**Background**

People away from home want to look round their rooms, check on a pet or an elderly parent, and talk with them. A fixed camera sees one room from one corner. We need a wheeled home camera robot, driven from a phone over Wi-Fi, that also passes as a companion: it has a face with two lit eyes and notices a hand on its head, shoulders, front or back. It returns to an existing charging dock by itself.

**Goals**

- Live 720p picture and two-way speech.
- Drive at 0.2 m/s or more and turn on the spot.
- Stop from full speed within 100 mm without tipping over.
- Look up and down through at least 50° in all, within 3 s, and hold any angle without drawing power.
- Run for 5 hours on a charge, and recharge within 10 hours.

**Constraints**

- Volume: 20,000 a year.
- Size in any pose: at most 200 mm wide, 185 mm deep and 170 mm high. Mass: at most 1 kg.
- Use: dry rooms with hard floors, dust and hair.
- Handling: it survives a hand leaning on its top with 100 N, and a child pushing the middle of its rearmost part sideways with 70 N.
- Dock: 5 V at up to 1.5 A on two sprung blocks, 40 mm apart, with their tops 11 mm above the floor. The robot drives forward onto them. The dock sends a 38 kHz infrared beam to steer by.
- A hand switch must cut all drives.

# The design

**What the floor, the hand and the battery ask**

1. **Driving force.** At the 1 kg limit, speeding up at 0.5 m/s² takes 0.5 N, and rolling at 5% of the weight another 0.5 N. On a 54 mm wheel radius that is 27 mN·m for each of two wheels.

2. **Energy.** I allow a mean draw of 3.3 W, of which the camera takes 1.2 W. One 18650 cell of 2.6 Ah holds 9.6 Wh and lasts 2.9 h. Two of 2.2 Ah in parallel hold 3.7 V × 4.4 Ah = 16.3 Wh and last 4.9 h, just short of the 5 h asked. Two of 2.6 Ah are slightly dearer and hold 3.7 V × 5.2 Ah = 19.2 Wh, so I take those.

**How it stands and how it looks up**

3. **Two large wheels and a tail.** Four wheels would scrub in every turn on the spot. Two wheels alone hold a tilt only while their motors work against it. Two coaxial wheels with a small roller 78 mm behind the axle stand still without power. The roller slides sideways in a turn: about 1.7 N on it at a friction of 0.3 asks 0.04 N·m, and the wheels give 0.30.

4. **The whole body pitches.** A camera on its own tilting mount also needs a third motor, and its leads must flex across a joint. Instead the third motor swings the tail arm about the axle, so the body tips against the floor. The lens stays fixed in the chest and no wire crosses a joint. The body leans 27.5° back and 28.5° forward.

5. **Wheels of 108 mm.** The belly lies 44.5 mm under the axle, 9.5 mm off the floor when upright, but only 2 mm at either end of the pitch. With this body, 100 mm wheels would put it on the floor.

**Wheel drive**

6. **Motor and ratio.** A 280-can motor, 3 V and 9,000 rpm, drives each wheel. At 0.25 m/s the wheel turns at 44 rpm, so 124:1 puts the motor at 5,500 rpm. It gives 1.2 mN·m × 124 × 0.66 = 0.10 N·m against the 0.027 needed.

7. **Four spur stages of module 0.5:** 10:28, 10:30, 10:32 and 10:46. Three stages would need about 5:1 each. A 50-tooth wheel is 12.85 mm in tip radius, and the chassis tub is 12.7 mm deep inside. The 46-tooth wheel leaves 0.85 mm. Nylon and acetal alternate, since unlike plastics wear less on each other. The motor pinion is brass.

8. **Axle.** Stainless steel, 4.96 mm, in two bronze bushes 22 mm apart. With 100 N on an upright robot each wheel carries about 55 N. At the 4 mm clip groove that gives 55 × 9.5 / 6.3 = 83 MPa, well under the 190 MPa at which annealed 303 yields. The clip sits between chassis and wheel, so a blow on the wheel goes into the chassis.

**Tail drive**

9. **Gear motor and sector.** With the mass centre about 15 mm behind the axle (an estimate), the weight asks 0.875 × 9.81 × 0.015 = 0.13 N·m. An N20 gear motor gives 0.06 N·m × 5 × 0.75 = 0.22 through a 10:50 stage of module 1.

10. **Overload clutch.** A hand can force the tail, and 0.26 N·m strips the gear motor. Three sprung fingers on the tail pinion slip in a notched hub at about 0.16 N·m, above the 0.12 at the motor's current limit.

11. **Tail arm.** Glass-filled nylon, an I-section 6 mm wide and 7 mm high. Leaning back, the chassis steadies it 25 mm short of the ball's centre, so 70 N gives 70 × 25 / 29 = 60 MPa. Moist, this nylon breaks at about 110 MPa.

12. **Weight at the back.** Wheel motors and battery lie 44 mm behind the axle. Two 25 g steel blocks at 49 mm add 0.05 × 9.81 × 0.049 = 0.024 N·m to keep the tail down in a stop.

**Body, face and dock**

13. **Two chassis tubs** of glass-filled PBT meet in the plane of all shafts. Shafts are laid in from above and the second tub closes every seat.

14. **Two ABS shells**, 2.4 mm thick, meet in the plane through axle and crown. Hooks hold the seam at crown and belly. Eight screws sit behind the wheels, out of sight.

15. **Visor.** Black polycarbonate that passes infrared covers two dock receivers with a baffle between them, which tells left from right. It blocks blue light, so each eye has its own window.

16. **Dock contacts.** Two formed brass ramps, 40 mm apart, have crests 9.7 mm above the floor when upright. They press the 11 mm blocks down by 1.3 mm.

17. **Touch.** Five copper foils inside the shells sense a hand through the wall.

**Making, at 20,000 a year**

- Shells, chassis, hubs, caps, tail and plastic gears: injection moulded in steel tools, with 0.5° to 1° of draft on ribs, bosses and walls.
- Tyres: TPE moulded onto the hubs, keyed by twelve grooves.
- Motor pinions: turned and hobbed. Axles: turned, milled and ground.
- Counterweights: sawn flat bar, drilled, tapped and zinc-plated.
- Contacts: stamped, formed, then nickel-plated.
- Gaskets and pads: die-cut foam.
- Bought: motors, battery pack, camera module, speaker, microphone, bushes, pins, magnets, switch, plugs and screws.

**Wiring**

- Motor wires leave through notches in the lower tub's rim.
- Only the three motors, and only the three angle sensors, share a kind of plug.
- The front shell's wires have loops, so it can be plugged in while it stands 60 mm off the chassis.

**Assembly**

1. Screw the counterweights under the lower tub. Lay in the shafts from each motor to its axle, then the tail arm and its motor.
2. Screw on the upper tub. Push the sensor boards down through its roof. Add battery, clamp bar and control board.
3. Fit out the front shell, plug it in and slide it home.
4. Pass the rear shell over the tail arm and screw both shells on.
5. Close the tail ball over the arm. Screw on the wheels and snap in the caps.

For service, a suction cup pulls off the caps. Wheels, shell screws and tail ball follow, and a blade through the tail's slot frees the belly hooks.

**Check against the brief**

- Size: met. 180 mm wide, 154 mm high upright, about 165 mm deep bowed forward.
- Mass: met, 875 g.
- Speed and turning: met, 0.25 m/s and on the spot.
- Stopping: 0.25² / (2 × 0.5) = 63 mm at the controller's ramp. Bowed forward, the tail should lift only at about 1 m/s²; to be tested.
- Tilt: met, 56° in 1.9 s at 30°/s. Holding by gear friction alone is to be tested.
- Running time: met at the 3.3 W I allow, which is still to be measured. 19.2 Wh / 3.3 W = 5.8 h; 5 h allows a mean draw of up to 3.8 W.
- Charging: 5.2 Ah / 0.75 A = 6.9 h plus the taper, about 9 h; to be tested.
- Dock: spacing and height met when upright. Current met: 0.75 A for the charger and 0.55 A for the rest make 1.3 A of the 1.5 A. Contact force and homing are to be tested.
- 100 N on top: the axle holds. Leaning back, the clutch slips until the arm meets its stop. Bowed forward, the crown lies 48 mm ahead of the axle, but the belly meets the floor only about 24 mm ahead, so the robot rolls on onto its face. It needs a skid farther forward, which isn't in the model yet. Tail, shells and screws are to be tested.
- 70 N sideways: the arm holds leaning back; the ball and the chassis notch are to be tested. Upright or bowed forward, the arm leaves the chassis through the floor, 52 to 66 mm short of the ball's centre. Alone it would see 126 to 159 MPa and break, so the shell's slot must steady it. The slot's edges are to be worked out and tested; if they give, the arm must be wider.
- Picture, speech, touch and the switch: provided, to be tested.
- Dust and hair: to be tested. The axles and the tail's slot have no seals, only a collar on each hub.

Trade-offs I accept: 2 mm of belly clearance at both ends of the pitch, and a possible faint sink where the wheel-well walls meet the glossy skin.

Open: the skid in front, the strength of the slot's edges that must steady the tail arm, and the wheel drives, which have no slip clutch. The load on their teeth when a hand forces a wheel has to be worked out.

design.py (build123d, millimetres) builds the pieces and their assembly, and ends with product, the parts list, where each made piece names the folder of its shop programs. Its other words: bodies: what moves as one, the first standing still; joins: how the copies of a body hold; joints: a tree, each at 0 in the pose drawn; flexible: thin and springy; couples: gears, screws, belts and cables; rolls: how it runs on the floor; cables: drawn only; order: each copy with the way it comes from, and how far; show: about six seconds of the product at work; along: threaded on before the wire is fixed; yearly: how many are made in a year; spec: the ratings, loads, sizes and flows of such a product; drives: what moves each axis; tools: tool points with their payload. Part 1 of 3:

FILE: design.py
"""Two-wheeled home camera robot. Two geared motors turn the wheels; a third swings the tail about the axle, and so pitches the body.
Sizes stand in the body's frame: origin at mid-axle, x to the robot's left, -y forward, z through the crown of the head."""

import functools
import math

from build123d import *


# Stance
LEAN = 27.5  # the body leans back by this, with its tail level with the axle
PITCH_RANGE = 56  # from there it bows forward by this

# Moulding
DRAFT, WALL_DRAFT = 0.6, 1  # on ribs, bosses and bores, and on walls
LEAD_IN = 0.3  # at the mouth of a bore and the end of a shaft

# Skin. Each curve runs from the middle to the wheel: (in the middle, at the wheel, roll into the arch, power)
HALF_WIDTH = 88.8
DEPTH = (71.5, 62, 15, 3)
TOP = (81.5, 59, 6.5, 2.5)
BOTTOM = (44.5, 39, 8, 3)
WAIST = (8.5, -2.5, 0, 2)  # height of the deepest line
ROLL_POWER = 13
BELLY_FULLNESS = 2.25  # 2 is an ellipse
HEAD_R, HEAD_H, HEAD_Z = 49, 39.5, 60.5
NECK_R = 8
WALL = 2.4
SEAM_LEAD = 2  # each half ends this far short of its widest line, for draft
SEAM_GAP = 0.3
LIP_H, LIP_PLAY, LIP_X = 2, 0.2, 71.5
ARCH_R = 55.5
WELL_X = 74.5  # wall behind each wheel
WELL_WALL, WELL_DRAFT, WELL_HOLE_D = 1.2, 0.5, 12  # as thin as it fills and draws, against sinks in the skin
SIDE_SCREW_Y, SIDE_SCREW_Z = 10, {1: 38, -1: -24}  # in the wheel wells
SPOT_D = 6.5
# Seam hooks: (x of each, thickness at the tip, back, face toward the barb, catch beyond the seam)
CROWN_HOOKS = ((-5.1, -1.7, 1.7, 5.1), 1, 92.8, 95, 8.4)  # on the rear shell; each catches a ledge behind the visor
BELLY_HOOKS = ((-2, 2), 1.4, -35.6, -38.5, 15.6)  # on the front shell; they catch the end of the tail's slot, where a blade frees them
SEAM_BARB, SEAM_NOSE, SEAM_HOOK_PLAY, LEDGE_W, LEDGE_T = 0.7, 2.4, 0.1, 1.4, 1.4
FAR = 110  # beyond the skin

# Face
WINDOW_APEX, WINDOW_TILT, WINDOW_FROM = (0, 5, 70), 60, 40  # the visor sits in a cone from this apex
WINDOW = [(0, 21), (12, 20.8), (24, 18.5), (35, 11), (39, -1), (32, -13), (18.5, -23), (0, -27.5)]  # half of its outline
VISOR_WALL, VISOR_PLAY = 2, 0.03
VISOR_DRAW = 0.3  # its posts are this much short, so that the board springs and draws it into the cone
VISOR_BROW = 17.35  # a flat on the top edge takes the gate
EYE_TILT, EYE_X, EYE_Y = 45, 19.3, -5.8  # on a plane through the head's centre
EYE_LENS_D = 4.6
EYE_LENS_H, EYE_LENS_LAND, EYE_LENS_FLARE = 2.8, 0.7, 32  # the visor passes only infrared, so each eye has a flush window
LAMP_D, LAMP_H = 5, 8.6
LAMP_PITCH, LAMP_LEADS, LAMP_HOLE_D = 2.54, 2.8, 0.9
VISOR_BOARD_L, VISOR_BOARD_W, VISOR_BOARD_TOP = 66, 20, 27.5
VISOR_BOARD_TIP, VISOR_SCREW_X, VISOR_PAD_X = 8, 11, 31
VISOR_LEADS_Y = 1.5
RECEIVER_X, RECEIVER_Y, RECEIVER_KNEE, RECEIVER_NECK = 4, -4, 2.6, 1.2  # on the visor board
RECEIVER_W, RECEIVER_T, RECEIVER_H, RECEIVER_BACK, RECEIVER_LENS_D = 5, 2.8, 6.95, 0.9, 4.2  # TSOP382
HOOD_L, HOOD_Y, HOOD_T, HOOD_RIB_T, BAFFLE_H, REST_L = 28, (-6.5, 3), 1.2, 1.1, 13, 4.5
MIC_Z, MIC_HOLE_D = 55.5, 1.6
MIC_Y, BOOT_D, BOOT_H, BOOT_GRIP = -48.3, 5.6, 2.4, 0.2
MIC_D, MIC_H, MIC_CLOTH_D, MIC_PITCH, MIC_PAD_D = 4, 1.5, 2.6, 1.7, 0.9
LENS_Z, LENS_HOLE_D, LENS_Y = 40, 5, -61.2
DISH_D, DISH_Y, DISH_TILT = 10.6, -64.6, 26
GASKET_D, GASKET_T, GASKET_Y, GASKET_SQUEEZED = 11, 2, -58.5, 1.4
CAMERA_W, CAMERA_HOLES, CAMERA_T, CAMERA_Y = 32, 27, 1.2, -43
CAMERA_REST_W, CAMERA_REST_T = 5, 1  # ribs under its lower corners
CAMERA_SOCKETS, CAMERA_SOCKET_ROW = {"Microphone connector": (2, -7.5), "Speaker connector": (3, -1.5), "Camera connector": (4, 5.5)}, 12  # on its back: (ways, x)
ANTENNA_SOCKET, ANTENNA_PLUG_H = (13, 5), 2.5  # U.FL
GRILLE_Z, GRILLE_PITCH, GRILLE_HOLE_D, GRILLE_RINGS, GRILLE_STRAIGHT = -8, 2.5, 1.1, 4, 6
SPEAKER_Y, SPEAKER_Z, SPEAKER_SCREW_X = -55, -6, 24
SPEAKER_D, SPEAKER_H, SPEAKER_OPEN_D, SPEAKER_RING_H, SPEAKER_RIM = 36, 5.5, 31.2, 0.7, 1.2
SPEAKER_TRAY, SPEAKER_FLOOR_D, SPEAKER_CUP_D, SPEAKER_VENT_D = 3, 29, 16, 3
SEAL_BORE, SEAL_T, SEAL_SQUEEZED, SPEAKER_SEAT_BORE = 30, 1.5, 1, 32.4  # the speaker's foam ring
CLAMP_T, SPEAKER_CLAMP_D = 2, 39
SWITCH_X, SWITCH_POCKET_W, SWITCH_POCKET_TOP, SWITCH_POCKET_Y = -20, 12, -33.5, -33.5
SWITCH_Z, SWITCH_Y, SWITCH_WALL, SWITCH_SCREW_X = -35.3, -27, 1.8, 9  # y: the face of its board
SWITCH_L, SWITCH_W, SWITCH_H, SWITCH_PITCH, SWITCH_LEG_X, SWITCH_HOLE_D, SWITCH_LEG_HOLE_D = 8.6, 4.4, 4.5, 2, 4.1, 0.9, 1.5
LEVER_W, LEVER_T, LEVER_H, SWITCH_TRAVEL = 2, 1.5, 6, 2
SLIDER_W, SLIDER_L, SLIDER_H, SLIDER_TIP, SLIDER_GAP, SLIDER_GRIP = 6, 9.5, 5.7, 1.7, 0.3, 0.04  # a wedge that fills the pocket
RIDGE_W, RIDGE_H = 1.6, 0.8  # its ridge is level with the skin
SWITCH_BOARD_L, SWITCH_BOARD_W, SWITCH_BOARD_FOOT, SWITCH_LEADS_Y = 26, 11.5, 2.7, 6
CONTACT_X, CONTACT_W, CONTACT_TOP = 20, 8, -39.9
CONTACT_Y, CONTACT_T, CONTACT_R, CONTACT_SHOULDER, CONTACT_TIP_R = -15, 0.8, 0.8, 1, 1.5
CONTACT_BENDS = [(-60, 2.8), (78, 11.4)]  # (angle, straight after it): the pad's crest stands 1.3 proud of the belly
TANG_W, TANG_GRIP, BARB_W, SLIT_W = 4.4, 3.5, 5.08, 5  # the barbs' points bite 0.2 further into the slit
TAB_W, TAB_X, TAB_L, TAB_HOLE_D = 2.8, 4.2, 6.3, 1.2  # DIN 46244, 2.8 x 0.8
RECEPTACLE_W, RECEPTACLE_H, RECEPTACLE_T, RECEPTACLE_GRIP, CRIMP_L = 3.8, 2, 0.3, 0.08, 6  # DIN 46247; its rolls spring on the tab
COMB_X, COMB_Y, COMB_Z, COMB_PITCH, COMB_SLOTS, COMB_DEPTH = -28.5, -44, -20, 3, 4, 3  # holds the wires of switch and contacts
FOIL_T, ANTENNA_T, ADHESIVE = 0.1, 0.2, 0.03
BELLY_FOIL, SHOULDER_FOIL, ANTENNA = (-42, 42, 78, 85), (50, 68, 10, 32), (26, 62, 56, 63)  # x and angle from the top
HEAD_FOIL_W, HEAD_FOIL_Z = 30, (78, 90)

# Wheels, along their axis from the inner face
TYRE_R, TYRE_W, TYRE_X = 54, 9.3, 77
TREAD_RIBS, TREAD_DEPTH, TREAD_MARGIN = 120, 0.6, 0.8
RIM_R, RIM_INNER_R, SHOULDER_R = 51.8, 50, 53.4
KEY_D = 1.6  # grooves that key the tyre to the rim
WHEEL_W, CAP_D, CAP_T = 13, 81, 2
SIDEWALL_CROWN = (47, 12)
SPOKES, SPOKE_T = 12, 1.3
WEB_T, BOSS_D, BOSS_OUT, HUB_PLAY = 2, 9.5, 4, 0.04
HOOKS, HOOK_R, HOOK_W, HOOK_T, HOOK_GAP, HOOK_BARB, HOOK_CATCH, HOOK_TIP = 4, 30, 8, 1, 0.2, 0.4, 2.4, 0.4

# Tail
TAIL_R, BALL_D = 83.5, 29
BALL_SCREW_DROP, BALL_WELL_D = 8.5, 4.8
BALL_WALL, BALL_LIP, BALL_SEAT = 2, 1.2, 4.6
TROUGH_W, TROUGH_DEPTH, TROUGH_TOP = 20, 2.8, 9.5
TROUGH_END, SLOT_W, SLOT_TOP, SLOT_END = 13, 8, 6.5, BELLY_HOOKS[-1] - SEAM_HOOK_PLAY
ARM_W, ARM_ROOT_H, ARM_H, ARM_TAPER, ARM_WEB, ARM_FLANGE, EYE_D = 6, 12, 7, 45, 1.8, 2.4, 6.4
TRUNNION_D, TRUNNION_X, TRUNNION_LONG = 8, 7.5, 23  # the right one carries the magnet
ROLLER_D, ROLLER_W, ROLLER_BORE, ROLLER_BACK, ROLLER_PIN_L = 9, 5, 2.2, 3.8, 10

# Greased gearing: (pinion, wheel) from the motor on, and each wheel's (start, width) along its pin
MODULE, STAGES = 0.5, [(10, 28), (10, 30), (10, 32), (10, 46)]
LAYERS = [(0.35, 2.5), (3.35, 2.5), (6.35, 2.5), (9.35, 5)]
GEAR_L, GEAR_HUB_D, GEAR_BORE, GEAR_LAND, OUTPUT_HUB_D = 14.7, 4, 2.15, 3, 8
GATE_D, GATE_RELIEF = 3, 0.5  # the ring gates of cluster gears and roller turn in reliefs of their thrust faces
GATED_ENDS = (-1, -1, 1)  # the shorter hub of each cluster gear
OUTPUT_HUB_START = 0.7  # the gated end stands clear of the chassis, and the axle's clip takes the thrust that way
TAIL_MODULE, TAIL_STAGE, SECTOR_TEETH, SECTOR_AT = 1, (10, 50), 11, 208.8
PINION_L, PINION_BORE = 4, 1.98  # pressed onto the motor's shaft
PRESSURE_ANGLE, SHIFT, ADDENDUM, DEDENDUM, BACKLASH = 20, 0.3, 1, 1.25, 0.2
SHAFTS_Y = [sum(MODULE * (a + b) / 2 for a, b in STAGES[k:]) for k in range(len(STAGES) + 1)]  # motor, three pins, axle
TAIL_MOTOR_Y = -TAIL_MODULE * sum(TAIL_STAGE) / 2
PIN_D, PIN_L = 2, 18  # ISO 2338
BUSH_BORE, BUSH_D, BUSH_L = 5, 9, 5  # ISO 2795
END_PLAY, RUNNING_PLAY = 0.3, 0.2

# Overload clutch: three fingers on the tail pinion lie in notches of a hub on the gear motor's shaft.
# They ride out at about 0.16 N m: above the 0.12 of the gear motor's current limit, and well under the 0.26 that strips it
TAIL_PINION_X, JOURNAL_D, TAIL_PINION_BORE = (-3.3, 4), 5, 2.4
CLUTCH_D, FINGERS, FINGER_X, FINGER_T, FINGER_W, FINGER_LIFT = 16, 3, (6.3, 18.3), 1.8, 3.2, 0.45
CLUTCH_HUB_D, CLUTCH_DISC_T, CLUTCH_VENT_D = 6.6, 1.5, 1.8

# Axle, from its inner end
AXLE_X, AXLE_L, AXLE_D, SQUARE, SQUARE_L = 42, 42.5, 4.96, 4, 10.7
CLIP_BORE, CLIP_D, CLIP_T, CLIP_MOUTH, GROOVE_W = 4, 9, 0.7, 3.34, 0.75  # DIN 6799
CLIP_AT = 30.2  # between chassis and hub, so that a blow on the wheel goes into the chassis
KNURL_D, KNURL = 5.1, (16, 22.5)
AXLE_THREAD, AXLE_PITCH, AXLE_THREAD_L, AXLE_DRILL, AXLE_DRILL_L = 2.5, 0.45, 5.5, 2.05, 8  # M2.5
MAGNET_D, MAGNET_H, MAGNET_SEAT_D = 3, 2, 3.1

# Motors
MOTOR_D, MOTOR_FLATS, MOTOR_L, MOTOR_CAP, MOTOR_TABS, MOTOR_TAB_X = 24.2, 18.3, 30.8, 6, 3.5, 8  # 280 can
MOTOR_SHAFT_D, MOTOR_SHAFT_L, MOTOR_BOSS_D, MOTOR_BOSS_H = 2, 10, 8, 2
CAPACITOR_D, CAPACITOR_T = 5, 2.4
N20_W, N20_H, N20_GEARS, N20_CAN, N20_TABS, N20_TAB_X = 12, 10, 9, 15, 3, 4
N20_SHAFT_D, N20_FLAT, N20_SHAFT_L, N20_BOSS_D, N20_BOSS_H, N20_THREADS = 3, 1, 10, 4, 0.8, 9

# Chassis: two tubs that meet in the plane of all shafts
CHASSIS_PLAN = [(48, -41), (72, -22), (72, 42), (58, 58.5)]
CHASSIS_H, CHASSIS_WALL, CHASSIS_R, SEAT_T, RIB_T = 14.5, 1.8, 4, 2.5, 1.6
CHASSIS_END, CHASSIS_REAR = CHASSIS_PLAN[1][0], CHASSIS_PLAN[-1][1]
CHAMBER = (50, 65)  # the gears' room along x
GEAR_X, PIN_X = (sum(CHAMBER) - GEAR_L) / 2, (sum(CHAMBER) - PIN_L) / 2
BUSH_X = (46.5, 68.5)
CHANNEL_X = 3.6  # half of the tail arm's room
ARM_SLOT_Y, SECTOR_SLOT_Y, ARM_STOP_Z = 1.3, (-24.5, -4.2), 4.5
MOTOR_X, MOTOR_RIBS_X = 47.35, (25, 35)
N20_X = FINGER_X[1] + RUNNING_PLAY + RIB_T
N20_RIBS_X = (N20_X + N20_GEARS - RIB_T / 2, N20_X + N20_GEARS + N20_CAN - 5)
CHASSIS_SCREWS, CHASSIS_PEGS = [(57.5, -20), (30, 24.5), (22, -16)], [(-38, -20), (14, 24.5)]
SCREW_WELL_D, SCREW_FLOOR, PEG_D, PEG_H = 6.2, 2, 2.4, 2.5
EAR_X, EAR_T, GUSSET_L = 64.5, 2, 10
NOTCH_W, NOTCH_H, MOTOR_NOTCH_X, TAIL_NOTCH_X = 2.4, 2, 10, 44.8  # the motors' wires lie in the lower tub's rim
SENSOR_W, SENSOR_H, SENSOR_GAP, SENSOR_GUIDE_H, SENSOR_LEADS_Z = 16, 39, 2.75, 6, 20
SENSOR_BAY_W, SENSOR_BAY_DEPTH, SENSOR_LEAD_IN = 7, 2.2, 0.7  # the bay passes the chip, and so keys the board
SENSOR_RISE = SENSOR_H / 2 + CHASSIS_WALL - CHASSIS_H  # of its middle; it stands on the floor, under the control board
BOARD_T, BOARD_R, LEAD_PITCH = 1.6, 1.5, 3.6
BOARD_L, BOARD_W, BOARD_Y, BOARD_Z, BOARD_HOLE_IN = 108, 44, -12, 26.5, 4
BOARD_REST_X, BOARD_REST_L = 11, 5  # a rib under each row of sockets takes the push on a plug
PACK_L, PACK_W, PACK_T, PACK_Y, PACK_Z = 69, 37.4, 18.8, 44, 26.2  # two IEC 18650 cells side by side
PACK_RIB_X, PACK_RIB_H, PACK_POST_X = 20, 6.5, 43
PACK_STOP_W, PACK_STOP_Z, PACK_LEAD_IN = 26, 31, 0.9
CUSHION_L, CUSHION_W, CUSHION_T, CUSHION_SQUEEZED = 24, 8, 2, 1.4  # on each end of the pack; they take up 1 in its length either way
PAD_L, PAD_W, PAD_R, PAD_T, PAD_SQUEEZED, BAR_W, BAR_RIM_H = 50, 14, 2, 3, 2, 14, 6
BAR_Z = PACK_Z + PACK_T / 2 + PAD_SQUEEZED
WEIGHT_L, WEIGHT_W, WEIGHT_T, WEIGHT_X, WEIGHT_Y, WEIGHT_RIB_H = 34, 16, 6, 30, 49, 2  # low behind the axle, they keep the tail down in a stop
WEIGHT_THREAD, WEIGHT_HOLE_D = 3, 3.4  # M3

# Screws for plastics: (thread, head, head height, pilot, clearance hole, boss)
LARGE = (2.9, 5.5, 2.4, 2.3, 3.2, 6)
SMALL = (2.2, 4.2, 1.8, 1.75, 2.4, 4.6)
WHEEL_SCREW, WEIGHT_SCREW = (2.5, 5, 2.1), (WEIGHT_THREAD, 5.6, 2.4)  # ISO 7045
WASHER_BORE, WASHER_D, WASHER_T = 2.7, 6, 0.5  # DIN 137
LARGE_PILOT, LARGE_HOLE, LARGE_BOSS = LARGE[3:]
SMALL_PILOT, SMALL_HOLE, SMALL_BOSS = SMALL[3:]

# JST plugs and sockets: (pitch, length beyond the pins, depth, height when mated, hole in the board, amperes)
SERIES = {"SH": (1, 3, 2.9, 6.3, 0, 1), "ZH": (1.5, 3, 3.5, 5.6, 0.73, 1), "PH": (2, 3.9, 4.5, 8, 0.75, 2), "XH": (2.5, 4.9, 5.75, 9.8, 1, 3), "VH": (3.96, 3.9, 8.5, 16.5, 1.7, 10)}
# Only the motors, and only the angle sensors, share a plug; every other one fits its own socket alone
CONNECTORS = {"Two-way connector": ("PH", 2), "Three-way connector": ("PH", 3), "Four-way connector": ("PH", 4), "Five-way connector": ("PH", 5), "Battery connector": ("VH", 3),
              "Dock connector": ("XH", 2), "Switch connector": ("ZH", 2), "Front foil connector": ("ZH", 3), "Rear foil connector": ("ZH", 4)}
SOCKET_ROW, WIRE_D, FINE_WIRE_D, PACK_WIRE_D, WIRE_RISE = 17, 1, 0.6, 1.6, 4.5  # 26, 30 and 20 AWG
# On the control board: (connector, x, y from the board's middle)
SOCKETS = {"right sensor": ("Three-way connector", -33, SOCKET_ROW), "right motor": ("Two-way connector", -24.5, SOCKET_ROW), "tail sensor": ("Three-way connector", -16, SOCKET_ROW),
           "battery": ("Battery connector", 0, SOCKET_ROW - 1), "left motor": ("Two-way connector", 24.5, SOCKET_ROW), "left sensor": ("Three-way connector", 33, SOCKET_ROW),
           "switch": ("Switch connector", -40, -SOCKET_ROW), "dock": ("Dock connector", -31, -SOCKET_ROW), "visor": ("Five-way connector", -13, -SOCKET_ROW),
           "camera": ("Four-way connector", 4, -SOCKET_ROW), "front foils": ("Front foil connector", 18, -SOCKET_ROW), "rear foils": ("Rear foil connector", 28, -SOCKET_ROW),
           "tail motor": ("Two-way connector", 40, -SOCKET_ROW)}

SIDES = (1, -1)
UP, DOWN, FORWARD, BACK = (0, 0, 1), (0, 0, -1), (0, -1, 0), (0, 1, 0)
STANDING, HANGING = (Align.CENTER, Align.CENTER, Align.MIN), (Align.CENTER, Align.CENTER, Align.MAX)
EYE_PLANE = Plane((0, 0, HEAD_Z), x_dir=(1, 0, 0), z_dir=Vector(UP).rotate(Axis.X, EYE_TILT))
ROLLER_AT = Vector(ROLLER_BACK, TAIL_R * math.sin(math.radians(LEAN)) + ROLLER_D / 2 - TYRE_R).rotate(Axis.Z, LEAN)  # from the ball's centre
BOARD_HOLES = [(a * (BOARD_L / 2 - BOARD_HOLE_IN), b * (BOARD_W / 2 - BOARD_HOLE_IN)) for a in SIDES for b in SIDES]
CAMERA_SCREWS, CAMERA_RESTS = ([(side * CAMERA_HOLES / 2, LENS_Z + up * CAMERA_HOLES / 2) for side in SIDES] for up in SIDES)
COMB_SLOTS_X = [COMB_X + COMB_PITCH * (k - (COMB_SLOTS - 1) / 2) for k in range(COMB_SLOTS)]
SCREW_POSTS = [(side * x, y) for x, y in CHASSIS_SCREWS for side in SIDES]
SENSORS = [(AXLE_X - SENSOR_GAP - BOARD_T, 1), (SENSOR_GAP + BOARD_T - AXLE_X, -1), (-TRUNNION_X - SENSOR_GAP - BOARD_T, 1)]  # each board's back, and the way it faces


# Shapes that many pieces share

def slope(length, degrees=DRAFT):
    return length * math.tan(math.radians(degrees))


def post(tip, way, d, length):
    """A drafted boss that widens from its tip toward its root."""
    return Solid.make_cone(d / 2, d / 2 + slope(length), length, Plane(tip, z_dir=way))


def cored(mouth, way, d, depth):
    """A drafted hole of the mean diameter d."""
    return Solid.make_cone(d / 2 + slope(depth) / 2, d / 2 - slope(depth) / 2, depth, Plane(mouth, z_dir=way))


def pilot(mouth, way, d, depth):
    """A cored hole with a lead-in."""
    return cored(mouth, way, d, depth).fuse(lead_in(mouth, way, d + slope(depth)))


def lead_in(mouth, way, d):
    return Solid.make_cone(d / 2 + LEAD_IN, d / 2 - LEAD_IN, 2 * LEAD_IN, Plane(mouth, z_dir=way))


def rod(start, way, d, length):
    return Solid.make_cylinder(d / 2, length, Plane(start, z_dir=way))


def block(x, y, z):
    """A box between two values on each axis."""
    return Solid.make_box(*(abs(b - a) for a, b in (x, y, z)), Plane((min(x), min(y), min(z))))


def rib(tip, way, width, across, length, radius=0, draft=DRAFT):
    """A drafted rib or pocket, width along x, that widens from its tip."""
    ends = []
    for depth in (0, length):
        with BuildSketch(Plane(Vector(tip) + Vector(way) * depth, x_dir=(1, 0, 0), z_dir=way)) as end:
            Rectangle(width + 2 * slope(depth, draft), across + 2 * slope(depth, draft))
            if radius:
                fillet(end.vertices(), radius + slope(depth, draft))
        ends.append(end.sketch.face().outer_wire())
    return Solid.make_loft(ends, ruled=True)


def funnel(mouth, way, width, across, size=LEAD_IN):
    """The lead-in of a square pocket; it runs on 0.1 inside the pocket's sides."""
    return rib(Vector(mouth) + Vector(way) * (size + 0.1), -Vector(way), width - 0.2, across - 0.2, size + 0.1, draft=45)


def prism(points, x0, x1):
    """An outline of (y, z), drawn out along x."""
    return Solid.extrude(Face(Wire.make_polygon([(x0, y, z) for y, z in points])), (x1 - x0, 0, 0))


def teeth(module, count, shift, turn=0.0, only=None):
    """The outline of an involute wheel, or of a sector of so many teeth; a tooth points along x until it is turned."""
    alpha, pitch_r = math.radians(PRESSURE_ANGLE), module * count / 2
    base_r, tip_r, root_r = pitch_r * math.cos(alpha), pitch_r + module * (ADDENDUM + shift), pitch_r - module * (DEDENDUM - shift)
    involute = lambda r: math.tan(a := math.acos(min(base_r / r, 1))) - a
    half = lambda r: math.degrees((math.pi / 2 + 2 * shift * math.tan(alpha) - BACKLASH / 2) / count + involute(pitch_r) - involute(r))
    spot = lambda r, angle: Vector(r, 0).rotate(Axis.Z, angle)
    low, step, edges = max(base_r, root_r), 360 / count, []
    middles = [turn + step * (k - (only - 1) / 2 if only else k) for k in range(only or count)]
    for middle in middles:
        for side in SIDES:
            edges.append(Edge.make_three_point_arc(*(spot(r, middle + side * half(r)) for r in (low, (low + tip_r) / 2, tip_r))))
            if root_r < base_r:
                edges.append(Edge.make_line(spot(root_r, middle + side * half(low)), spot(low, middle + side * half(low))))
        edges.append(Edge.make_three_point_arc(*(spot(tip_r, middle + k * half(tip_r)) for k in (-1, 0, 1))))
        if not only or middle < middles[-1]:
            edges.append(Edge.make_three_point_arc(*(spot(root_r, middle + a) for a in (half(low), step / 2, step - half(low)))))
    if only:
        edges += [Edge.make_line((0, 0), spot(root_r, a)) for a in (middles[0] - half(low), middles[-1] + half(low))]
    outline = Face(Wire.combine(edges)[0])
    return outline if outline.normal_at().Z > 0 else -outline


def flatted(d, flat):
    """A round section with one flat toward +y."""
    with BuildSketch() as section:
        Circle(d / 2)
        with Locations((0, flat + d / 2)):
            Rectangle(d, d, mode=Mode.SUBTRACT)
    return section.sketch


def squared(d, flats):
    """A round section with four flats."""
    with BuildSketch() as section:
        Circle(d / 2)
        Rectangle(flats, flats, mode=Mode.INTERSECT)
    return section.sketch


def can_section(d, flats):
    with BuildSketch() as section:
        Circle(d / 2)
        Rectangle(d + 1, flats, mode=Mode.INTERSECT)
    return section.sketch


def along_x(side, x, y=0, z=0):
    """The place of a piece whose own z points to that side, and whose own x points to the rear."""
    return Plane((side * x, y, z), x_dir=BACK, z_dir=(side, 0, 0)).location


# Skin

def crown(curve, q):
    middle, end, roll, power = curve
    return middle - (middle - end) * q**power - roll * (1 - math.sqrt(1 - q**ROLL_POWER))


def skin_point(x, angle, inset):
    """On the trunk at x, at an angle from the top toward the front, inset from the outer face."""
    q = abs(x) / (HALF_WIDTH - inset)
    waist, s, c = crown(WAIST, q), math.sin(math.radians(angle)), math.cos(math.radians(angle))
    deep = crown(DEPTH, q) + SEAM_LEAD - inset
    high, n = (crown(TOP, q) - waist - inset, 2) if c > 0 else (crown(BOTTOM, q) + waist - inset, BELLY_FULLNESS)
    r = (abs(s / deep) ** n + abs(c / high) ** n) ** (-1 / n)
    return Vector(x, SEAM_LEAD - r * s, waist + r * c)


def trunk_section(x, inset):
    points = [skin_point(x, angle, inset) for angle in range(-90, 270, 15)]
    return Face(Wire(Edge.make_spline(points, periodic=True, parameters=list(range(len(points) + 1)))))


def head(inset):
    ball = Solid.make_sphere(1, Plane((0, 0, 0), x_dir=DOWN, z_dir=(1, 0, 0)))
    return ball.transform_geometry(Matrix([[HEAD_R - inset, 0, 0, 0], [0, HEAD_R + SEAM_LEAD - inset, 0, SEAM_LEAD], [0, 0, HEAD_H - inset, HEAD_Z], [0, 0, 0, 1]]))


@functools.cache
def skin(inset=0):
    """Trunk and head as one solid; its -y half is a shell's."""
    with BuildPart() as body:
        loft([trunk_section((HALF_WIDTH - inset) * math.sin(math.radians(a)), inset) for a in range(-84, 85, 7)])
        add(head(inset))
        if not inset:
            fillet([edge for edge in body.edges() if edge.bounding_box().min.Z > HEAD_Z - NECK_R], NECK_R)
    return body.part.solid()


def before(y):
    return block((-FAR, FAR), (-FAR, y), (-FAR, FAR))


@functools.cache
def half_skin():
    with BuildPart() as half:
        add(skin())
        add(before(-SEAM_GAP / 2), mode=Mode.INTERSECT)
    return half.part.solid()


def well_wall(side):
    return rib((side * (WELL_X - WELL_WALL / 2), -SEAM_GAP / 2, 0), FORWARD, WELL_WALL, 2 * FAR, FAR, draft=WELL_DRAFT)


def wheel_well(side):
    with BuildPart() as well:
        add(rod((side * (WELL_X - WELL_WALL / 2), 0, 0), (side, 0, 0), 2 * ARCH_R, FAR - WELL_X))
        add(before(-SEAM_GAP / 2), mode=Mode.INTERSECT)
        add(well_wall(side), mode=Mode.SUBTRACT)
    return well.part.solid()


def side_screw_holes(side):
    """Spot-faced holes in the wall of a wheel well."""
    holes = []
    for z in SIDE_SCREW_Z.values():
        with BuildPart() as hole:
            add(rod((side * (WELL_X - 2 * WELL_WALL), -SIDE_SCREW_Y, z), (side, 0, 0), LARGE_HOLE, 2 * WELL_WALL))
            add(rod((side * WELL_X, -SIDE_SCREW_Y, z), (side, 0, 0), SPOT_D, WELL_WALL))
        holes.append(hole.part.solid())
    return holes


@functools.cache
def bare_room():
    """The hollow of a shell, less the walls of the wheel wells."""
    with BuildPart() as room:
        add(skin(WALL))
        add(before(LIP_H + 1), mode=Mode.INTERSECT)
        add([well_wall(side) for side in SIDES], mode=Mode.SUBTRACT)
        add(rod((-WELL_X - 1, 0, 0), (1, 0, 0), WELL_HOLE_D, 2 * WELL_X + 2))
    return room.part.solid()


def seam_hooks(sizes, foot, root):
    """Ribs that run on over the seam and end in a barb. Each is free beyond y = foot, and joins the wall along root, its (y, z) corners."""
    places, thickness, back, face, catch = sizes
    out, tip = math.copysign(1, face), catch + SEAM_NOSE
    crest, wall = face + out * SEAM_BARB, root[-1][1]
    outline = [(tip, back - out), (tip, face - out * SEAM_BARB), (catch + 0.4, crest), (catch, crest), (catch, face), (foot, face), *root, (-HEAD_R, wall), (-HEAD_R, back - out)]
    return [(rib((x, tip, (back + wall) / 2), FORWARD, thickness, abs(wall - back), HEAD_R) & prism(outline, x - 2, x + 2)).solids()[0] for x in places]


def crown_hooks():
    crest, rebate = CROWN_HOOKS[3] + SEAM_BARB, -LIP_H - 2 * LIP_PLAY
    return seam_hooks(CROWN_HOOKS, -SEAM_GAP / 2, [(-SEAM_GAP / 2, crest), (rebate, crest), (rebate, HEAD_Z + HEAD_H)])


def belly_hooks():
    return seam_hooks(BELLY_HOOKS, LIP_H, [(LIP_H, WALL * 0.75 - BOTTOM[0])])


def over_seam(hooks):
    return [hook.cut(before(-SEAM_GAP / 2)).solids()[0] for hook in hooks]


# Front shell and what it carries

def window_cone(play=0):
    plane = Plane(WINDOW_APEX, x_dir=(1, 0, 0), z_dir=Vector(UP).rotate(Axis.X, WINDOW_TILT))
    outline = [Vector(x, y) for x, y in WINDOW + [(-x, y) for x, y in WINDOW[-2:0:-1]]]
    rings = [Wire(Edge.make_spline([plane.from_local_coords((p - p.normalized() * play + Vector(0, 0, WINDOW_FROM)) * k) for p in outline], periodic=True)) for k in (0.5, 1.4)]
    return Solid.make_loft(rings, ruled=True)


def grille_holes():
    """Nested racetracks; each end of a track has three holes more than the one inside it."""
    reach, spots = GRILLE_PITCH * (GRILLE_STRAIGHT - 1) / 2, []
    for ring in range(GRILLE_RINGS):
        r, steps = GRILLE_PITCH * (ring + 0.5), 3 * ring + 2
        spots += [(k * GRILLE_PITCH - reach, side * r) for k in range(GRILLE_STRAIGHT) for side in SIDES]
        spots += [(side * (reach + r * math.sin(math.pi * k / steps)), r * math.cos(math.pi * k / steps)) for k in range(1, steps) for side in SIDES]
    return [rod((x, SPEAKER_Y - 2, GRILLE_Z + z), FORWARD, GRILLE_HOLE_D, 16) for x, z in spots]


def lens_dish():
    rim = Plane((0, DISH_Y, LENS_Z), x_dir=(1, 0, 0), z_dir=Vector(FORWARD).rotate(Axis.X, -DISH_TILT))
    with BuildPart() as dish:
        with BuildSketch(Plane((0, LENS_Y, LENS_Z), x_dir=(1, 0, 0), z_dir=FORWARD)):
            Circle(LENS_HOLE_D / 2)
        with BuildSketch(rim):
            Circle(DISH_D / 2)
        loft()
        add(rod((0, LENS_Y, LENS_Z), BACK, LENS_HOLE_D, GASKET_Y - LENS_Y + 1))
    return dish.part.solid()


def front_openings():
    """What is cut into the front shell from outside."""
    pocket_h = 12
    cuts = [window_cone(), lens_dish(), *grille_holes(), cored((0, MIC_Y - 10, MIC_Z), BACK, MIC_HOLE_D, 9),
            rib((SWITCH_X, SWITCH_POCKET_Y, SWITCH_POCKET_TOP - pocket_h / 2), FORWARD, SWITCH_POCKET_W, pocket_h, 20, 2),
            block([SWITCH_X + side * (LEVER_W + SWITCH_TRAVEL + 1) / 2 for side in SIDES], (SWITCH_POCKET_Y - 1, SWITCH_POCKET_Y + SWITCH_WALL + 1), [SWITCH_Z + side * (LEVER_T + 1) / 2 for side in SIDES])]
    for side in SIDES:
        cuts.append(rib((side * CONTACT_X, CONTACT_Y, CONTACT_TOP - pocket_h / 2), FORWARD, CONTACT_W + 1, pocket_h, 20, 0.4))
        cuts.append(block([side * CONTACT_X + s * SLIT_W / 2 for s in SIDES], (CONTACT_Y - 1, CONTACT_Y + TANG_GRIP + 1), (CONTACT_TOP - CONTACT_T, CONTACT_TOP)))
    places, _, _, face, catch = CROWN_HOOKS  # the room of the crown hooks' barbs is formed through the visor's window
    cuts.append(block((places[0] - LEDGE_W, places[-1] + LEDGE_W), (-2 * catch, SEAM_HOOK_PLAY - catch), (face - 1, face + SEAM_BARB + SEAM_HOOK_PLAY)))
    return cuts


def visor_pad(side):
    """A rib on which one end of the visor board bears."""
    low, high = (EYE_PLANE.from_local_coords((side * VISOR_PAD_X, EYE_Y + y, VISOR_BOARD_TOP)) for y in (-VISOR_BOARD_TIP, 2 * VISOR_BOARD_TIP))
    with BuildPart() as pad:
        add(rib((low.X, high.Y, (low.Z + high.Z) / 2), FORWARD, RIB_T, high.Z - low.Z, HEAD_R))
        split(bisect_by=EYE_PLANE.offset(VISOR_BOARD_TOP))
    return pad.part.solid()


@functools.cache
def front_room():
    deep = 25  # from a boss's tip into the skin
    rim_y = SPEAKER_Y + SPEAKER_RIM
    with BuildPart() as room:
        add(bare_room())
        add([visor_pad(side) for side in SIDES], mode=Mode.SUBTRACT)
        # microphone seat
        add(post((0, MIC_Y + BOOT_H, MIC_Z), FORWARD, BOOT_D + 2.4, deep).cut(rod((0, MIC_Y, MIC_Z), BACK, BOOT_D - BOOT_GRIP, BOOT_H), cored((0, MIC_Y, MIC_Z), FORWARD, MIC_D, deep / 2)), mode=Mode.SUBTRACT)
        # camera
        add(post((0, GASKET_Y, LENS_Z), FORWARD, GASKET_D, deep), mode=Mode.SUBTRACT)
        add([post((x, CAMERA_Y, z), FORWARD, SMALL_BOSS, deep).cut(pilot((x, CAMERA_Y, z), FORWARD, SMALL_PILOT, 13)) for x, z in CAMERA_SCREWS], mode=Mode.SUBTRACT)
        add([rib((x, CAMERA_Y, z), FORWARD, CAMERA_REST_W, CAMERA_REST_T, deep + 2, draft=WELL_DRAFT) for x, z in CAMERA_RESTS], mode=Mode.SUBTRACT)
        # speaker
        seat = (0, SPEAKER_Y - SEAL_SQUEEZED, SPEAKER_Z)
        add(post(seat, FORWARD, SPEAKER_D, deep).cut(cored(seat, FORWARD, SPEAKER_SEAT_BORE, deep)), mode=Mode.SUBTRACT)
        for side in SIDES:
            tip = (side * SPEAKER_SCREW_X, rim_y, SPEAKER_Z)
            tie = rib((side * (SPEAKER_D / 2 + 1.8), rim_y, SPEAKER_Z), FORWARD, 5, RIB_T, deep).cut(rod(seat, BACK, SPEAKER_D + 0.3, deep))
            add(post(tip, FORWARD, SMALL_BOSS, deep).fuse(tie).cut(pilot(tip, FORWARD, SMALL_PILOT, 13)), mode=Mode.SUBTRACT)
        # behind the switch's pocket and the contacts' recesses
        add(rib((SWITCH_X, SWITCH_POCKET_Y + SWITCH_WALL, SWITCH_POCKET_TOP + RIB_T - 6), FORWARD, SWITCH_POCKET_W + 2 * RIB_T, 12, deep, 1), mode=Mode.SUBTRACT)
        for x in (SWITCH_X - SWITCH_SCREW_X, SWITCH_X + SWITCH_SCREW_X):
            add(rib((x, SWITCH_Y, SWITCH_Z + SMALL_BOSS / 2 - 6), FORWARD, SMALL_BOSS, 12, deep, 2).cut(pilot((x, SWITCH_Y, SWITCH_Z), FORWARD, SMALL_PILOT, 14)), mode=Mode.SUBTRACT)
        add([rib((side * CONTACT_X, CONTACT_Y + TANG_GRIP, CONTACT_TOP + RIB_T - 6), FORWARD, CONTACT_W + 1 + 2 * RIB_T, 12, 21, 2) for side in SIDES], mode=Mode.SUBTRACT)
        # wire comb
        slots = [rib((x, COMB_Y - COMB_DEPTH, COMB_Z), BACK, WIRE_D, 2 * RIB_T, COMB_DEPTH) for x in COMB_SLOTS_X]
        add(rib((COMB_X, COMB_Y, COMB_Z), FORWARD, (COMB_SLOTS + 1) * COMB_PITCH - WIRE_D, RIB_T - 0.3, deep).cut(*slots), mode=Mode.SUBTRACT)
        # seam: the ledges for the rear shell's hooks, and this shell's own
        places, _, _, face, catch = CROWN_HOOKS
        add([rib((x, SEAM_HOOK_PLAY + LEDGE_T - catch, face + SEAM_HOOK_PLAY + WALL), FORWARD, LEDGE_W, 2 * WALL, 7) for x in places], mode=Mode.SUBTRACT)
        add(belly_hooks(), mode=Mode.SUBTRACT)
    return room.part.solid()


def seam_lip():
    """Follows the rear shell's rebate."""
    with BuildPart() as lip:
        add(skin(WALL / 2 + LIP_PLAY).rotate(Axis.Z, 180))
        add(block((-LIP_X, LIP_X), (-SEAM_GAP / 2, LIP_H), (-FAR, FAR)), mode=Mode.INTERSECT)
    return lip.part.solid()


def make_front_shell():
    with BuildPart() as shell:
        add(half_skin())
        add(seam_lip())
        add(front_room(), mode=Mode.SUBTRACT)
        add(over_seam(belly_hooks()))
        add([wheel_well(side) for side in SIDES], mode=Mode.SUBTRACT)
        add([hole for side in SIDES for hole in side_screw_holes(side)], mode=Mode.SUBTRACT)
        add(front_openings(), mode=Mode.SUBTRACT)
    return shell.part


def seen_from_eyes(shape):
    return shape.transform_shape(EYE_PLANE.forward_transform)


@functools.cache
def eye_spot(side):
    """On the visor's skin over one lamp, with z pointing out."""
    point, normal = max(seen_from_eyes(head(0)).faces()[0].find_intersection_points(Axis((side * EYE_X, EYE_Y, 0), UP)), key=lambda hit: hit[0].Z)
    return Plane(point, z_dir=normal if normal.Z > 0 else -normal)


def eye_seat(side):
    """A cone that opens inward, for the eye's window and its glue."""
    r, spot = EYE_LENS_D / 2 + 0.03, eye_spot(side)
    return Solid.make_cone(r + slope(EYE_LENS_H, EYE_LENS_FLARE), r - slope(1, EYE_LENS_FLARE), EYE_LENS_H + 1, spot.offset(-EYE_LENS_H))


def visor_blank():
    """The visor before the head's skin bounds it."""
    tips = [(side * VISOR_SCREW_X, EYE_Y, VISOR_BOARD_TOP + HOOD_T + VISOR_DRAW) for side in SIDES]
    with BuildPart() as blank:
        add(seen_from_eyes(window_cone(VISOR_PLAY)))
        add(before(VISOR_BROW), mode=Mode.INTERSECT)
        add(seen_from_eyes(head(VISOR_WALL)).cut(*[post(tip, UP, SMALL_BOSS, 20).cut(pilot(tip, UP, SMALL_PILOT, 14)) for tip in tips]), mode=Mode.SUBTRACT)
        add([eye_seat(side) for side in SIDES], mode=Mode.SUBTRACT)
    return blank.part


def make_visor():
    with BuildPart() as visor:
        add(seen_from_eyes(head(0)))
        add(visor_blank(), mode=Mode.INTERSECT)
    return visor.part


def make_eye_lens():
    """z = 0 lies in the visor's skin."""
    cone_h = EYE_LENS_H - EYE_LENS_LAND
    r = EYE_LENS_D / 2 + slope(cone_h, EYE_LENS_FLARE)
    with BuildPart() as lens:
        with BuildSketch(Plane.XZ):
            Polygon((0, 0), (0, -EYE_LENS_H), (r, -EYE_LENS_H), (r, -cone_h), (EYE_LENS_D / 2, 0), align=None)
        revolve(axis=Axis.Z)
    return lens.part


def visor_board_outline():
    end, shoulder = VISOR_BOARD_L / 2, VISOR_BOARD_L / 2 - (VISOR_BOARD_W - VISOR_BOARD_TIP) * 0.75
    half = [(shoulder, -VISOR_BOARD_W / 2), (end, -VISOR_BOARD_TIP / 2), (end, VISOR_BOARD_TIP / 2), (shoulder, VISOR_BOARD_W / 2)]
    return half + [(-x, -y) for x, y in half]


def make_visor_board():
    with BuildPart() as board:
        with BuildSketch():
            Polygon(*visor_board_outline(), align=None)
            with GridLocations(2 * VISOR_SCREW_X, 0, 2, 1):
                Circle(SMALL_HOLE / 2, mode=Mode.SUBTRACT)
            with GridLocations(2 * EYE_X, LAMP_PITCH, 2, 2):
                Circle(LAMP_HOLE_D / 2, mode=Mode.SUBTRACT)
            with Locations(*[(side * RECEIVER_X, RECEIVER_Y) for side in SIDES]), GridLocations(LAMP_PITCH, 0, 3, 1):
                Circle(LAMP_HOLE_D / 2, mode=Mode.SUBTRACT)
        extrude(amount=BOARD_T)
    return board.part


def make_eye_lamp():
    with BuildPart() as lamp:
        Cylinder(LAMP_D / 2, LAMP_H, align=STANDING)
        fillet(lamp.edges().group_by(Axis.Z)[-1], LAMP_D / 2 - 0.1)
        Cylinder(LAMP_D / 2 + 0.4, 1, align=STANDING)
        with GridLocations(0, LAMP_PITCH, 1, 2):
            Box(0.55, 0.55, LAMP_LEADS, align=HANGING)
    return lamp.part


RECEIVER_LEAN = Pos(0, 0, RECEIVER_KNEE) * Rot(-EYE_TILT, 0, 0)


def make_dock_receiver():
    """z = 0 is the board's face. Its leads are formed, so that it stands upright in the body and looks straight ahead through the visor."""
    with BuildPart() as receiver:
        with Locations(RECEIVER_LEAN * Pos(0, RECEIVER_BACK - RECEIVER_T / 2, RECEIVER_NECK)):
            Box(RECEIVER_W, RECEIVER_T, RECEIVER_H, align=STANDING)
            with Locations((0, 0.1 - RECEIVER_T / 2, RECEIVER_H - RECEIVER_W / 2)):
                Sphere(RECEIVER_LENS_D / 2)
        with Locations((0, 0, RECEIVER_KNEE + 0.15)), GridLocations(LAMP_PITCH, 0, 3, 1):
            Box(0.5, 0.45, RECEIVER_KNEE + LAMP_LEADS, align=HANGING)
        with Locations(RECEIVER_LEAN), GridLocations(LAMP_PITCH, 0, 3, 1):
            Box(0.5, 0.45, 2 * RECEIVER_NECK, align=STANDING)
    return receiver.part

def make_receiver_hood():
    """Clamped between board and visor. Two rests aim the receivers, and the baffle shades each from a beam that comes over 20 degrees from the other's side."""
    front, rear = HOOD_Y
    rest_y = RECEIVER_Y + (RECEIVER_NECK + RECEIVER_BACK) * math.sin(math.radians(EYE_TILT)) + REST_L / 2
    lean = Plane(Pos(0, RECEIVER_Y) * RECEIVER_LEAN * Pos(0, RECEIVER_BACK) * Rot(-90, 0, 0))
    with BuildPart() as hood:
        add([rib((side * RECEIVER_X, rest_y, BAFFLE_H), DOWN, HOOD_RIB_T, REST_L, BAFFLE_H) for side in SIDES])
        split(bisect_by=lean)
        with BuildSketch():
            with Locations((0, (front + rear) / 2)):
                RectangleRounded(HOOD_L, rear - front, BOARD_R)
            with GridLocations(2 * VISOR_SCREW_X, 0, 2, 1):
                Circle(SMALL_HOLE / 2, mode=Mode.SUBTRACT)
            with Locations(*[(side * RECEIVER_X, RECEIVER_Y) for side in SIDES]):
                SlotCenterToCenter(2 * LAMP_PITCH, HOOD_T, mode=Mode.SUBTRACT)
        extrude(amount=HOOD_T)
        add(rib((0, RECEIVER_Y, BAFFLE_H), DOWN, HOOD_RIB_T, VISOR_BOARD_W + 2 * RECEIVER_Y, BAFFLE_H))
    return hood.part


def make_microphone():
    """The capsule with its dust cloth and solder pads. z = 0 is its back; the sound comes from +z."""
    with BuildPart() as capsule:
        Cylinder(MIC_D / 2, MIC_H, align=STANDING)
        fillet(capsule.edges().group_by(Axis.Z)[-1], 0.25)
        fillet(capsule.edges().group_by(Axis.Z)[0], 0.15)
        Cylinder(MIC_CLOTH_D / 2, MIC_H + 0.2, align=STANDING)
        with GridLocations(MIC_PITCH, 0, 2, 1):
            Cylinder(MIC_PAD_D / 2, 0.2, align=HANGING)
    return capsule.part


def make_microphone_boot():
    with BuildPart() as boot:
        Cylinder(BOOT_D / 2, BOOT_H, align=STANDING)
        chamfer(boot.edges().group_by(Axis.Z)[0], 0.3)
        with Locations((0, 0, BOOT_H)):
            CounterBoreHole(MIC_CLOTH_D / 2 + 0.1, (MIC_D - BOOT_GRIP) / 2, MIC_H)
    return boot.part


def make_camera_board():
    """z = 0 is the face toward the lens."""
    with BuildPart() as board:
        with BuildSketch():
            RectangleRounded(CAMERA_W, CAMERA_W, BOARD_R)
            with GridLocations(CAMERA_HOLES, CAMERA_HOLES, 2, 2):
                Circle(SMALL_HOLE / 2, mode=Mode.SUBTRACT)
        extrude(amount=-CAMERA_T)
    return board.part


def make_camera_shield():
    """The can over processor and radio."""
    with BuildPart() as shield:
        with BuildSketch(Plane.XY.offset(-CAMERA_T)):
            RectangleRounded(20, 16, 1)
        extrude(amount=-2.2)
    return shield.part


def make_camera_lens():
    """An M12 x 0.5 holder with a narrow-nosed lens."""
    nose, shoulder = CAMERA_Y - LENS_Y, CAMERA_Y - GASKET_Y - GASKET_SQUEEZED
    with BuildPart() as lens:
        Box(16, 16, 4, align=STANDING)
        with BuildSketch(Plane.XZ):
            Polygon((0, 4), (7, 4), (7, 9), (6, 9), (6, 10.5), (7, 10.5), (7, shoulder - 1.5), (GASKET_D / 2, shoulder), (LENS_HOLE_D / 2 - 0.1, shoulder),
                    (LENS_HOLE_D / 2 - 0.1, nose), (1.6, nose), (0.9, nose - 0.6), (0, nose - 0.4), align=None)
        revolve(axis=Axis.Z)
    return lens.part


def make_antenna_connector():
    """A U.FL socket with its plug, whose wire leaves toward +x."""
    with BuildPart() as connector:
        Box(2.6, 2.6, 0.4, align=STANDING)
        Cylinder(1.2, ANTENNA_PLUG_H, align=STANDING)
        with Locations((1.5, 0, ANTENNA_PLUG_H)):
            Box(3, 1.4, 1.4, align=HANGING)
    return connector.part


def make_lens_gasket():
    with BuildPart() as gasket:
        with BuildSketch():
            Circle(GASKET_D / 2)
            Circle(LENS_HOLE_D / 2, mode=Mode.SUBTRACT)
        extrude(amount=GASKET_T)
    return gasket.part


def make_speaker_basket():
    """z = 0 is the front of the ring on its rim."""
    mouth, floor, sheet = SPEAKER_OPEN_D / 2 - 0.8, SPEAKER_FLOOR_D / 2, SPEAKER_RIM - SPEAKER_RING_H
    with BuildPart() as basket:
        with BuildSketch(Plane.XZ):
            Polygon((0, -SPEAKER_TRAY), (floor, -SPEAKER_TRAY), (mouth, -SPEAKER_RING_H), (SPEAKER_D / 2, -SPEAKER_RING_H), (SPEAKER_D / 2, -SPEAKER_RIM),
                    (mouth + sheet, -SPEAKER_RIM), (floor + 0.4, -SPEAKER_TRAY - sheet), (0, -SPEAKER_TRAY - sheet), align=None)
        revolve(axis=Axis.Z)
        with PolarLocations((SPEAKER_CUP_D + SPEAKER_FLOOR_D) / 4, 6):
            Cylinder(SPEAKER_VENT_D / 2, 3 * SPEAKER_H, mode=Mode.SUBTRACT)
        with Locations((0, 0, -SPEAKER_TRAY)):
            Cylinder(SPEAKER_CUP_D / 2, SPEAKER_H - SPEAKER_TRAY, align=HANGING)
        fillet(basket.edges().group_by(Axis.Z)[0], 0.5)
    return basket.part


def make_speaker_cone():
    edge, roll, dome = SPEAKER_OPEN_D / 2, 2.5, 5.8
    with BuildPart() as cone:
        with BuildSketch(Plane.XZ):
            with BuildLine():
                for up in (0, 0.25):
                    high, low = up - SPEAKER_RING_H, up + 0.6 - SPEAKER_TRAY
                    Line((edge - 0.02, high), (edge - 0.8, high))
                    ThreePointArc((edge - 0.8, high), (edge - 0.8 - roll / 2, high + 0.1 * roll), (edge - 0.8 - roll, high))
                    Line((edge - 0.8 - roll, high), (dome, low))
                    ThreePointArc((dome, low), (dome / 2, low + 0.19 * dome), (0, low + dome / 4))
                Line((edge - 0.02, high), (edge - 0.02, high - up))
                Line((0, low + dome / 4), (0, low + dome / 4 - up))
            make_face()
        revolve(axis=Axis.Z)
    return cone.part


def make_speaker_ring():
    with BuildPart() as ring:
        Cylinder(SPEAKER_D / 2, SPEAKER_RING_H, align=HANGING)
        Cylinder(SPEAKER_OPEN_D / 2, SPEAKER_RING_H, align=HANGING, mode=Mode.SUBTRACT)
    return ring.part


def make_speaker_terminals():
    with BuildPart() as terminals:
        with Locations((0, -(SPEAKER_FLOOR_D + SPEAKER_CUP_D) / 4, -SPEAKER_TRAY - 0.5)):
            Box(6.1, 5.9, 0.6, align=HANGING)
            with GridLocations(3.2, 0, 2, 1):
                Cylinder(1.3, 0.8, align=HANGING)
    return terminals.part


def make_speaker_seal():
    with BuildPart() as seal:
        with BuildSketch():
            Circle(SPEAKER_D / 2)
            Circle(SEAL_BORE / 2, mode=Mode.SUBTRACT)
        extrude(amount=SEAL_T)
    return seal.part


def make_speaker_clamp():
    with BuildPart() as clamp:
        with BuildSketch():
            Circle(SPEAKER_CLAMP_D / 2)
            SlotCenterToCenter(2 * SPEAKER_SCREW_X, 7)
            Circle(SPEAKER_D / 2 - 2.4, mode=Mode.SUBTRACT)
            with GridLocations(2 * SPEAKER_SCREW_X, 0, 2, 1):
                Circle(SMALL_HOLE / 2, mode=Mode.SUBTRACT)
        extrude(amount=CLAMP_T)
    return clamp.part


def make_switch_body():
    """z = 0 seats on its board; the lever points to +z."""
    with BuildPart() as body:
        Box(SWITCH_L - 0.4, SWITCH_W - 0.4, SWITCH_H, align=STANDING)
        with Locations((0, 0, SWITCH_H)):
            Box(SWITCH_L, SWITCH_W, SWITCH_H - 0.8, align=HANGING)
            Box(LEVER_W + SWITCH_TRAVEL + 0.2, LEVER_T + 0.2, 1, align=HANGING, mode=Mode.SUBTRACT)
        with Locations((0, 0, -1.2)), GridLocations(SWITCH_PITCH, 0, 3, 1):
            Box(0.6, 0.4, 4)
        with Locations((0, 0, -1)), GridLocations(2 * SWITCH_LEG_X, 0, 2, 1):
            Box(0.3, 1.1, 4)
    return body.part


def make_switch_lever():
    with BuildPart() as lever:
        with Locations((-SWITCH_TRAVEL / 2, 0, SWITCH_H + LEVER_H)):
            Box(LEVER_W, LEVER_T, LEVER_H + 0.95, align=HANGING)
    return lever.part


SLIDER_BACK = SWITCH_Y - SWITCH_POCKET_Y + SLIDER_GAP  # from the switch's board
SLIDER_TOP = SWITCH_POCKET_TOP - SWITCH_Z - SLIDER_GAP  # from the lever's middle


def make_switch_slider():
    """z = 0 is its back, with the socket for the lever."""
    wedge = lambda sunk: prism([(SLIDER_TOP + 1, 0), (SLIDER_TOP - SLIDER_H + sunk, 0), (SLIDER_TOP - SLIDER_TIP + sunk, SLIDER_L), (SLIDER_TOP + 1, SLIDER_L)], -SLIDER_W, SLIDER_W)
    with BuildPart() as slider:
        for width, sunk in ((SLIDER_W, RIDGE_H), (RIDGE_W, 0)):
            add(rib((0, SLIDER_TOP - slope(SLIDER_L) - SLIDER_H, SLIDER_L), DOWN, width, 2 * SLIDER_H, SLIDER_L) & wedge(sunk))
        Box(LEVER_W - SLIDER_GRIP, LEVER_T - SLIDER_GRIP, SWITCH_H + LEVER_H - SLIDER_BACK, align=STANDING, mode=Mode.SUBTRACT)
        add(funnel((0, 0, 0), UP, LEVER_W, LEVER_T, 0.2), mode=Mode.SUBTRACT)
    return slider.part


SWITCH_ROW = SWITCH_BOARD_FOOT - SWITCH_BOARD_W / 2  # switch and screws, from the board's middle


def make_switch_board():
    with BuildPart() as board:
        with BuildSketch():
            RectangleRounded(SWITCH_BOARD_L, SWITCH_BOARD_W, BOARD_R)
            for pitch, count, d in ((SWITCH_PITCH, 3, SWITCH_HOLE_D), (2 * SWITCH_LEG_X, 2, SWITCH_LEG_HOLE_D), (2 * SWITCH_SCREW_X, 2, SMALL_HOLE)):
                with Locations((0, SWITCH_ROW)), GridLocations(pitch, 0, count, 1):
                    Circle(d / 2, mode=Mode.SUBTRACT)
        extrude(amount=BOARD_T)
    return board.part


def contact_outline(pad, tip_r=0):
    """The pad toward -x; the barbed tang and its tab toward +x: (x, y, corner radius)."""
    half = [(-pad, CONTACT_W / 2, tip_r), (0, CONTACT_W / 2, 0.4), (0, TANG_W / 2, 0), (1, TANG_W / 2, 0), (1.1, BARB_W / 2, 0), (1.7, BARB_W / 2, 0),
            (TANG_GRIP, TANG_W / 2, 0), (TAB_X, TAB_W / 2, 0), (TAB_X + TAB_L, TAB_W / 2, 0.8)]
    return [(x, -y, r) for x, y, r in half] + half[::-1]


def make_charge_contact():
    """Formed before it is plated. It is pressed into its slit up to the shoulder, and the pad's tip lies on the roof of its recess."""
    outline, end = contact_outline(CONTACT_SHOULDER), Pos(-CONTACT_SHOULDER, 0, CONTACT_T / 2)
    section = lambda place: Plane(place * Rot(0, 90, 0)) * Face(Wire.make_rect(CONTACT_T, CONTACT_W))
    with BuildPart() as contact:
        with BuildSketch() as flat:
            Polygon(*[corner[:2] for corner in outline], align=None)
            for x, y, r in outline:
                if r:
                    fillet(flat.vertices().sort_by_distance((x, y, 0))[0], r)
            with Locations((TAB_X + TAB_L / 2, 0)):
                Circle(TAB_HOLE_D / 2, mode=Mode.SUBTRACT)
        extrude(amount=CONTACT_T)
        for angle, straight in CONTACT_BENDS:
            centre = math.copysign(CONTACT_R + CONTACT_T / 2, angle)
            revolve(section(end), Axis((end * Pos(0, 0, centre)).position, (0, angle, 0)), abs(angle))
            end = end * Pos(0, 0, centre) * Rot(0, angle, 0) * Pos(0, 0, -centre)
            extrude(section(end), straight)
            end = end * Pos(-straight, 0, 0)
        fillet([contact.edges().sort_by_distance((end * Pos(0, side * CONTACT_W / 2)).position)[0] for side in SIDES], CONTACT_TIP_R)
    return contact.part


def make_contact_receptacle():
    """Crimped to its wire. It lies along +x, and z = 0 is the tab's underside."""
    with BuildPart() as receptacle:
        add(block((0, TAB_L + 0.5), (-RECEPTACLE_W / 2, RECEPTACLE_W / 2), (-RECEPTACLE_T, RECEPTACLE_H - RECEPTACLE_T)))
        fillet(receptacle.edges().filter_by(Axis.X).group_by(Axis.Z)[-1], 0.7)
        add(rod((TAB_L, 0, CONTACT_T), (1, 0, 0), RECEPTACLE_H - RECEPTACLE_T, CRIMP_L))
        add(block((0, TAB_L + 0.1), (-TAB_W / 2, TAB_W / 2), (RECEPTACLE_GRIP / 2, CONTACT_T - RECEPTACLE_GRIP / 2)), mode=Mode.SUBTRACT)
    return receptacle.part


def stuck_on(x0, x1, first, last, thickness):
    """A strip as it lies on the inside of the trunk."""
    sections = []
    for k in range(5):
        outer, inner = ([skin_point(x0 + (x1 - x0) * k / 4, first + (last - first) * j / 4, WALL + ADHESIVE + t) for j in range(5)] for t in (0, thickness))
        sections.append(Face(Wire([Edge.make_spline(outer), Edge.make_line(outer[-1], inner[-1]), Edge.make_spline(inner[::-1]), Edge.make_line(inner[0], outer[0])])))
    with BuildPart() as strip:
        loft(sections)
    return strip.part


def make_belly_foil():
    return stuck_on(*BELLY_FOIL, FOIL_T)


def make_left_shoulder_foil():
    return stuck_on(*SHOULDER_FOIL, FOIL_T)


def make_right_shoulder_foil():
    with BuildPart() as foil:
        mirror(make_left_shoulder_foil(), about=Plane.YZ)
    return foil.part


def make_head_foil():
    with BuildPart() as foil:
        add(head(WALL + ADHESIVE))
        add(block((-HEAD_FOIL_W / 2, HEAD_FOIL_W / 2), (-FAR, 0), HEAD_FOIL_Z), mode=Mode.INTERSECT)
        add(head(WALL + ADHESIVE + FOIL_T), mode=Mode.SUBTRACT)
    return foil.part


def make_antenna():
    return stuck_on(*ANTENNA, ANTENNA_T)


# Rear shell: drawn facing -y, like the front one

def tail_way(width, top, end, inset):
    """A round-topped strip down the middle, outside the given inset of the skin."""
    strip = rib((0, -end, top - FAR / 2), FORWARD, width, FAR, FAR, 0.4 * width)
    return strip.cut(Solid.extrude(Pos(-TROUGH_W, 0, 0) * trunk_section(0, inset), (2 * TROUGH_W, 0, 0))) if inset else strip


def rear_openings():
    return [tail_way(TROUGH_W - 1, TROUGH_TOP - 0.5, TROUGH_END, TROUGH_DEPTH), tail_way(SLOT_W, SLOT_TOP - 0.5, SLOT_END, 0)]


@functools.cache
def rear_room():
    with BuildPart() as room:
        add(bare_room())
        add(tail_way(TROUGH_W + 3, TROUGH_TOP + 1.5, TROUGH_END - 2, TROUGH_DEPTH + 2), mode=Mode.SUBTRACT)
        add(crown_hooks(), mode=Mode.SUBTRACT)
    return room.part.solid()


def seam_rebate():
    with BuildPart() as rebate:
        add(skin(WALL / 2))
        add(block((-LIP_X - 0.3, LIP_X + 0.3), (-LIP_H - LIP_PLAY, 1), (-FAR, FAR)), mode=Mode.INTERSECT)
        add(crown_hooks(), mode=Mode.SUBTRACT)
    return rebate.part.solid()


def make_rear_shell():
    with BuildPart() as shell:
        add(half_skin())
        add(rear_room(), mode=Mode.SUBTRACT)
        add(seam_rebate(), mode=Mode.SUBTRACT)
        add(over_seam(crown_hooks()))
        add([wheel_well(side) for side in SIDES], mode=Mode.SUBTRACT)
        add([hole for side in SIDES for hole in side_screw_holes(side)], mode=Mode.SUBTRACT)
        for opening in rear_openings():
            add(opening, mode=Mode.SUBTRACT)
    return shell.part
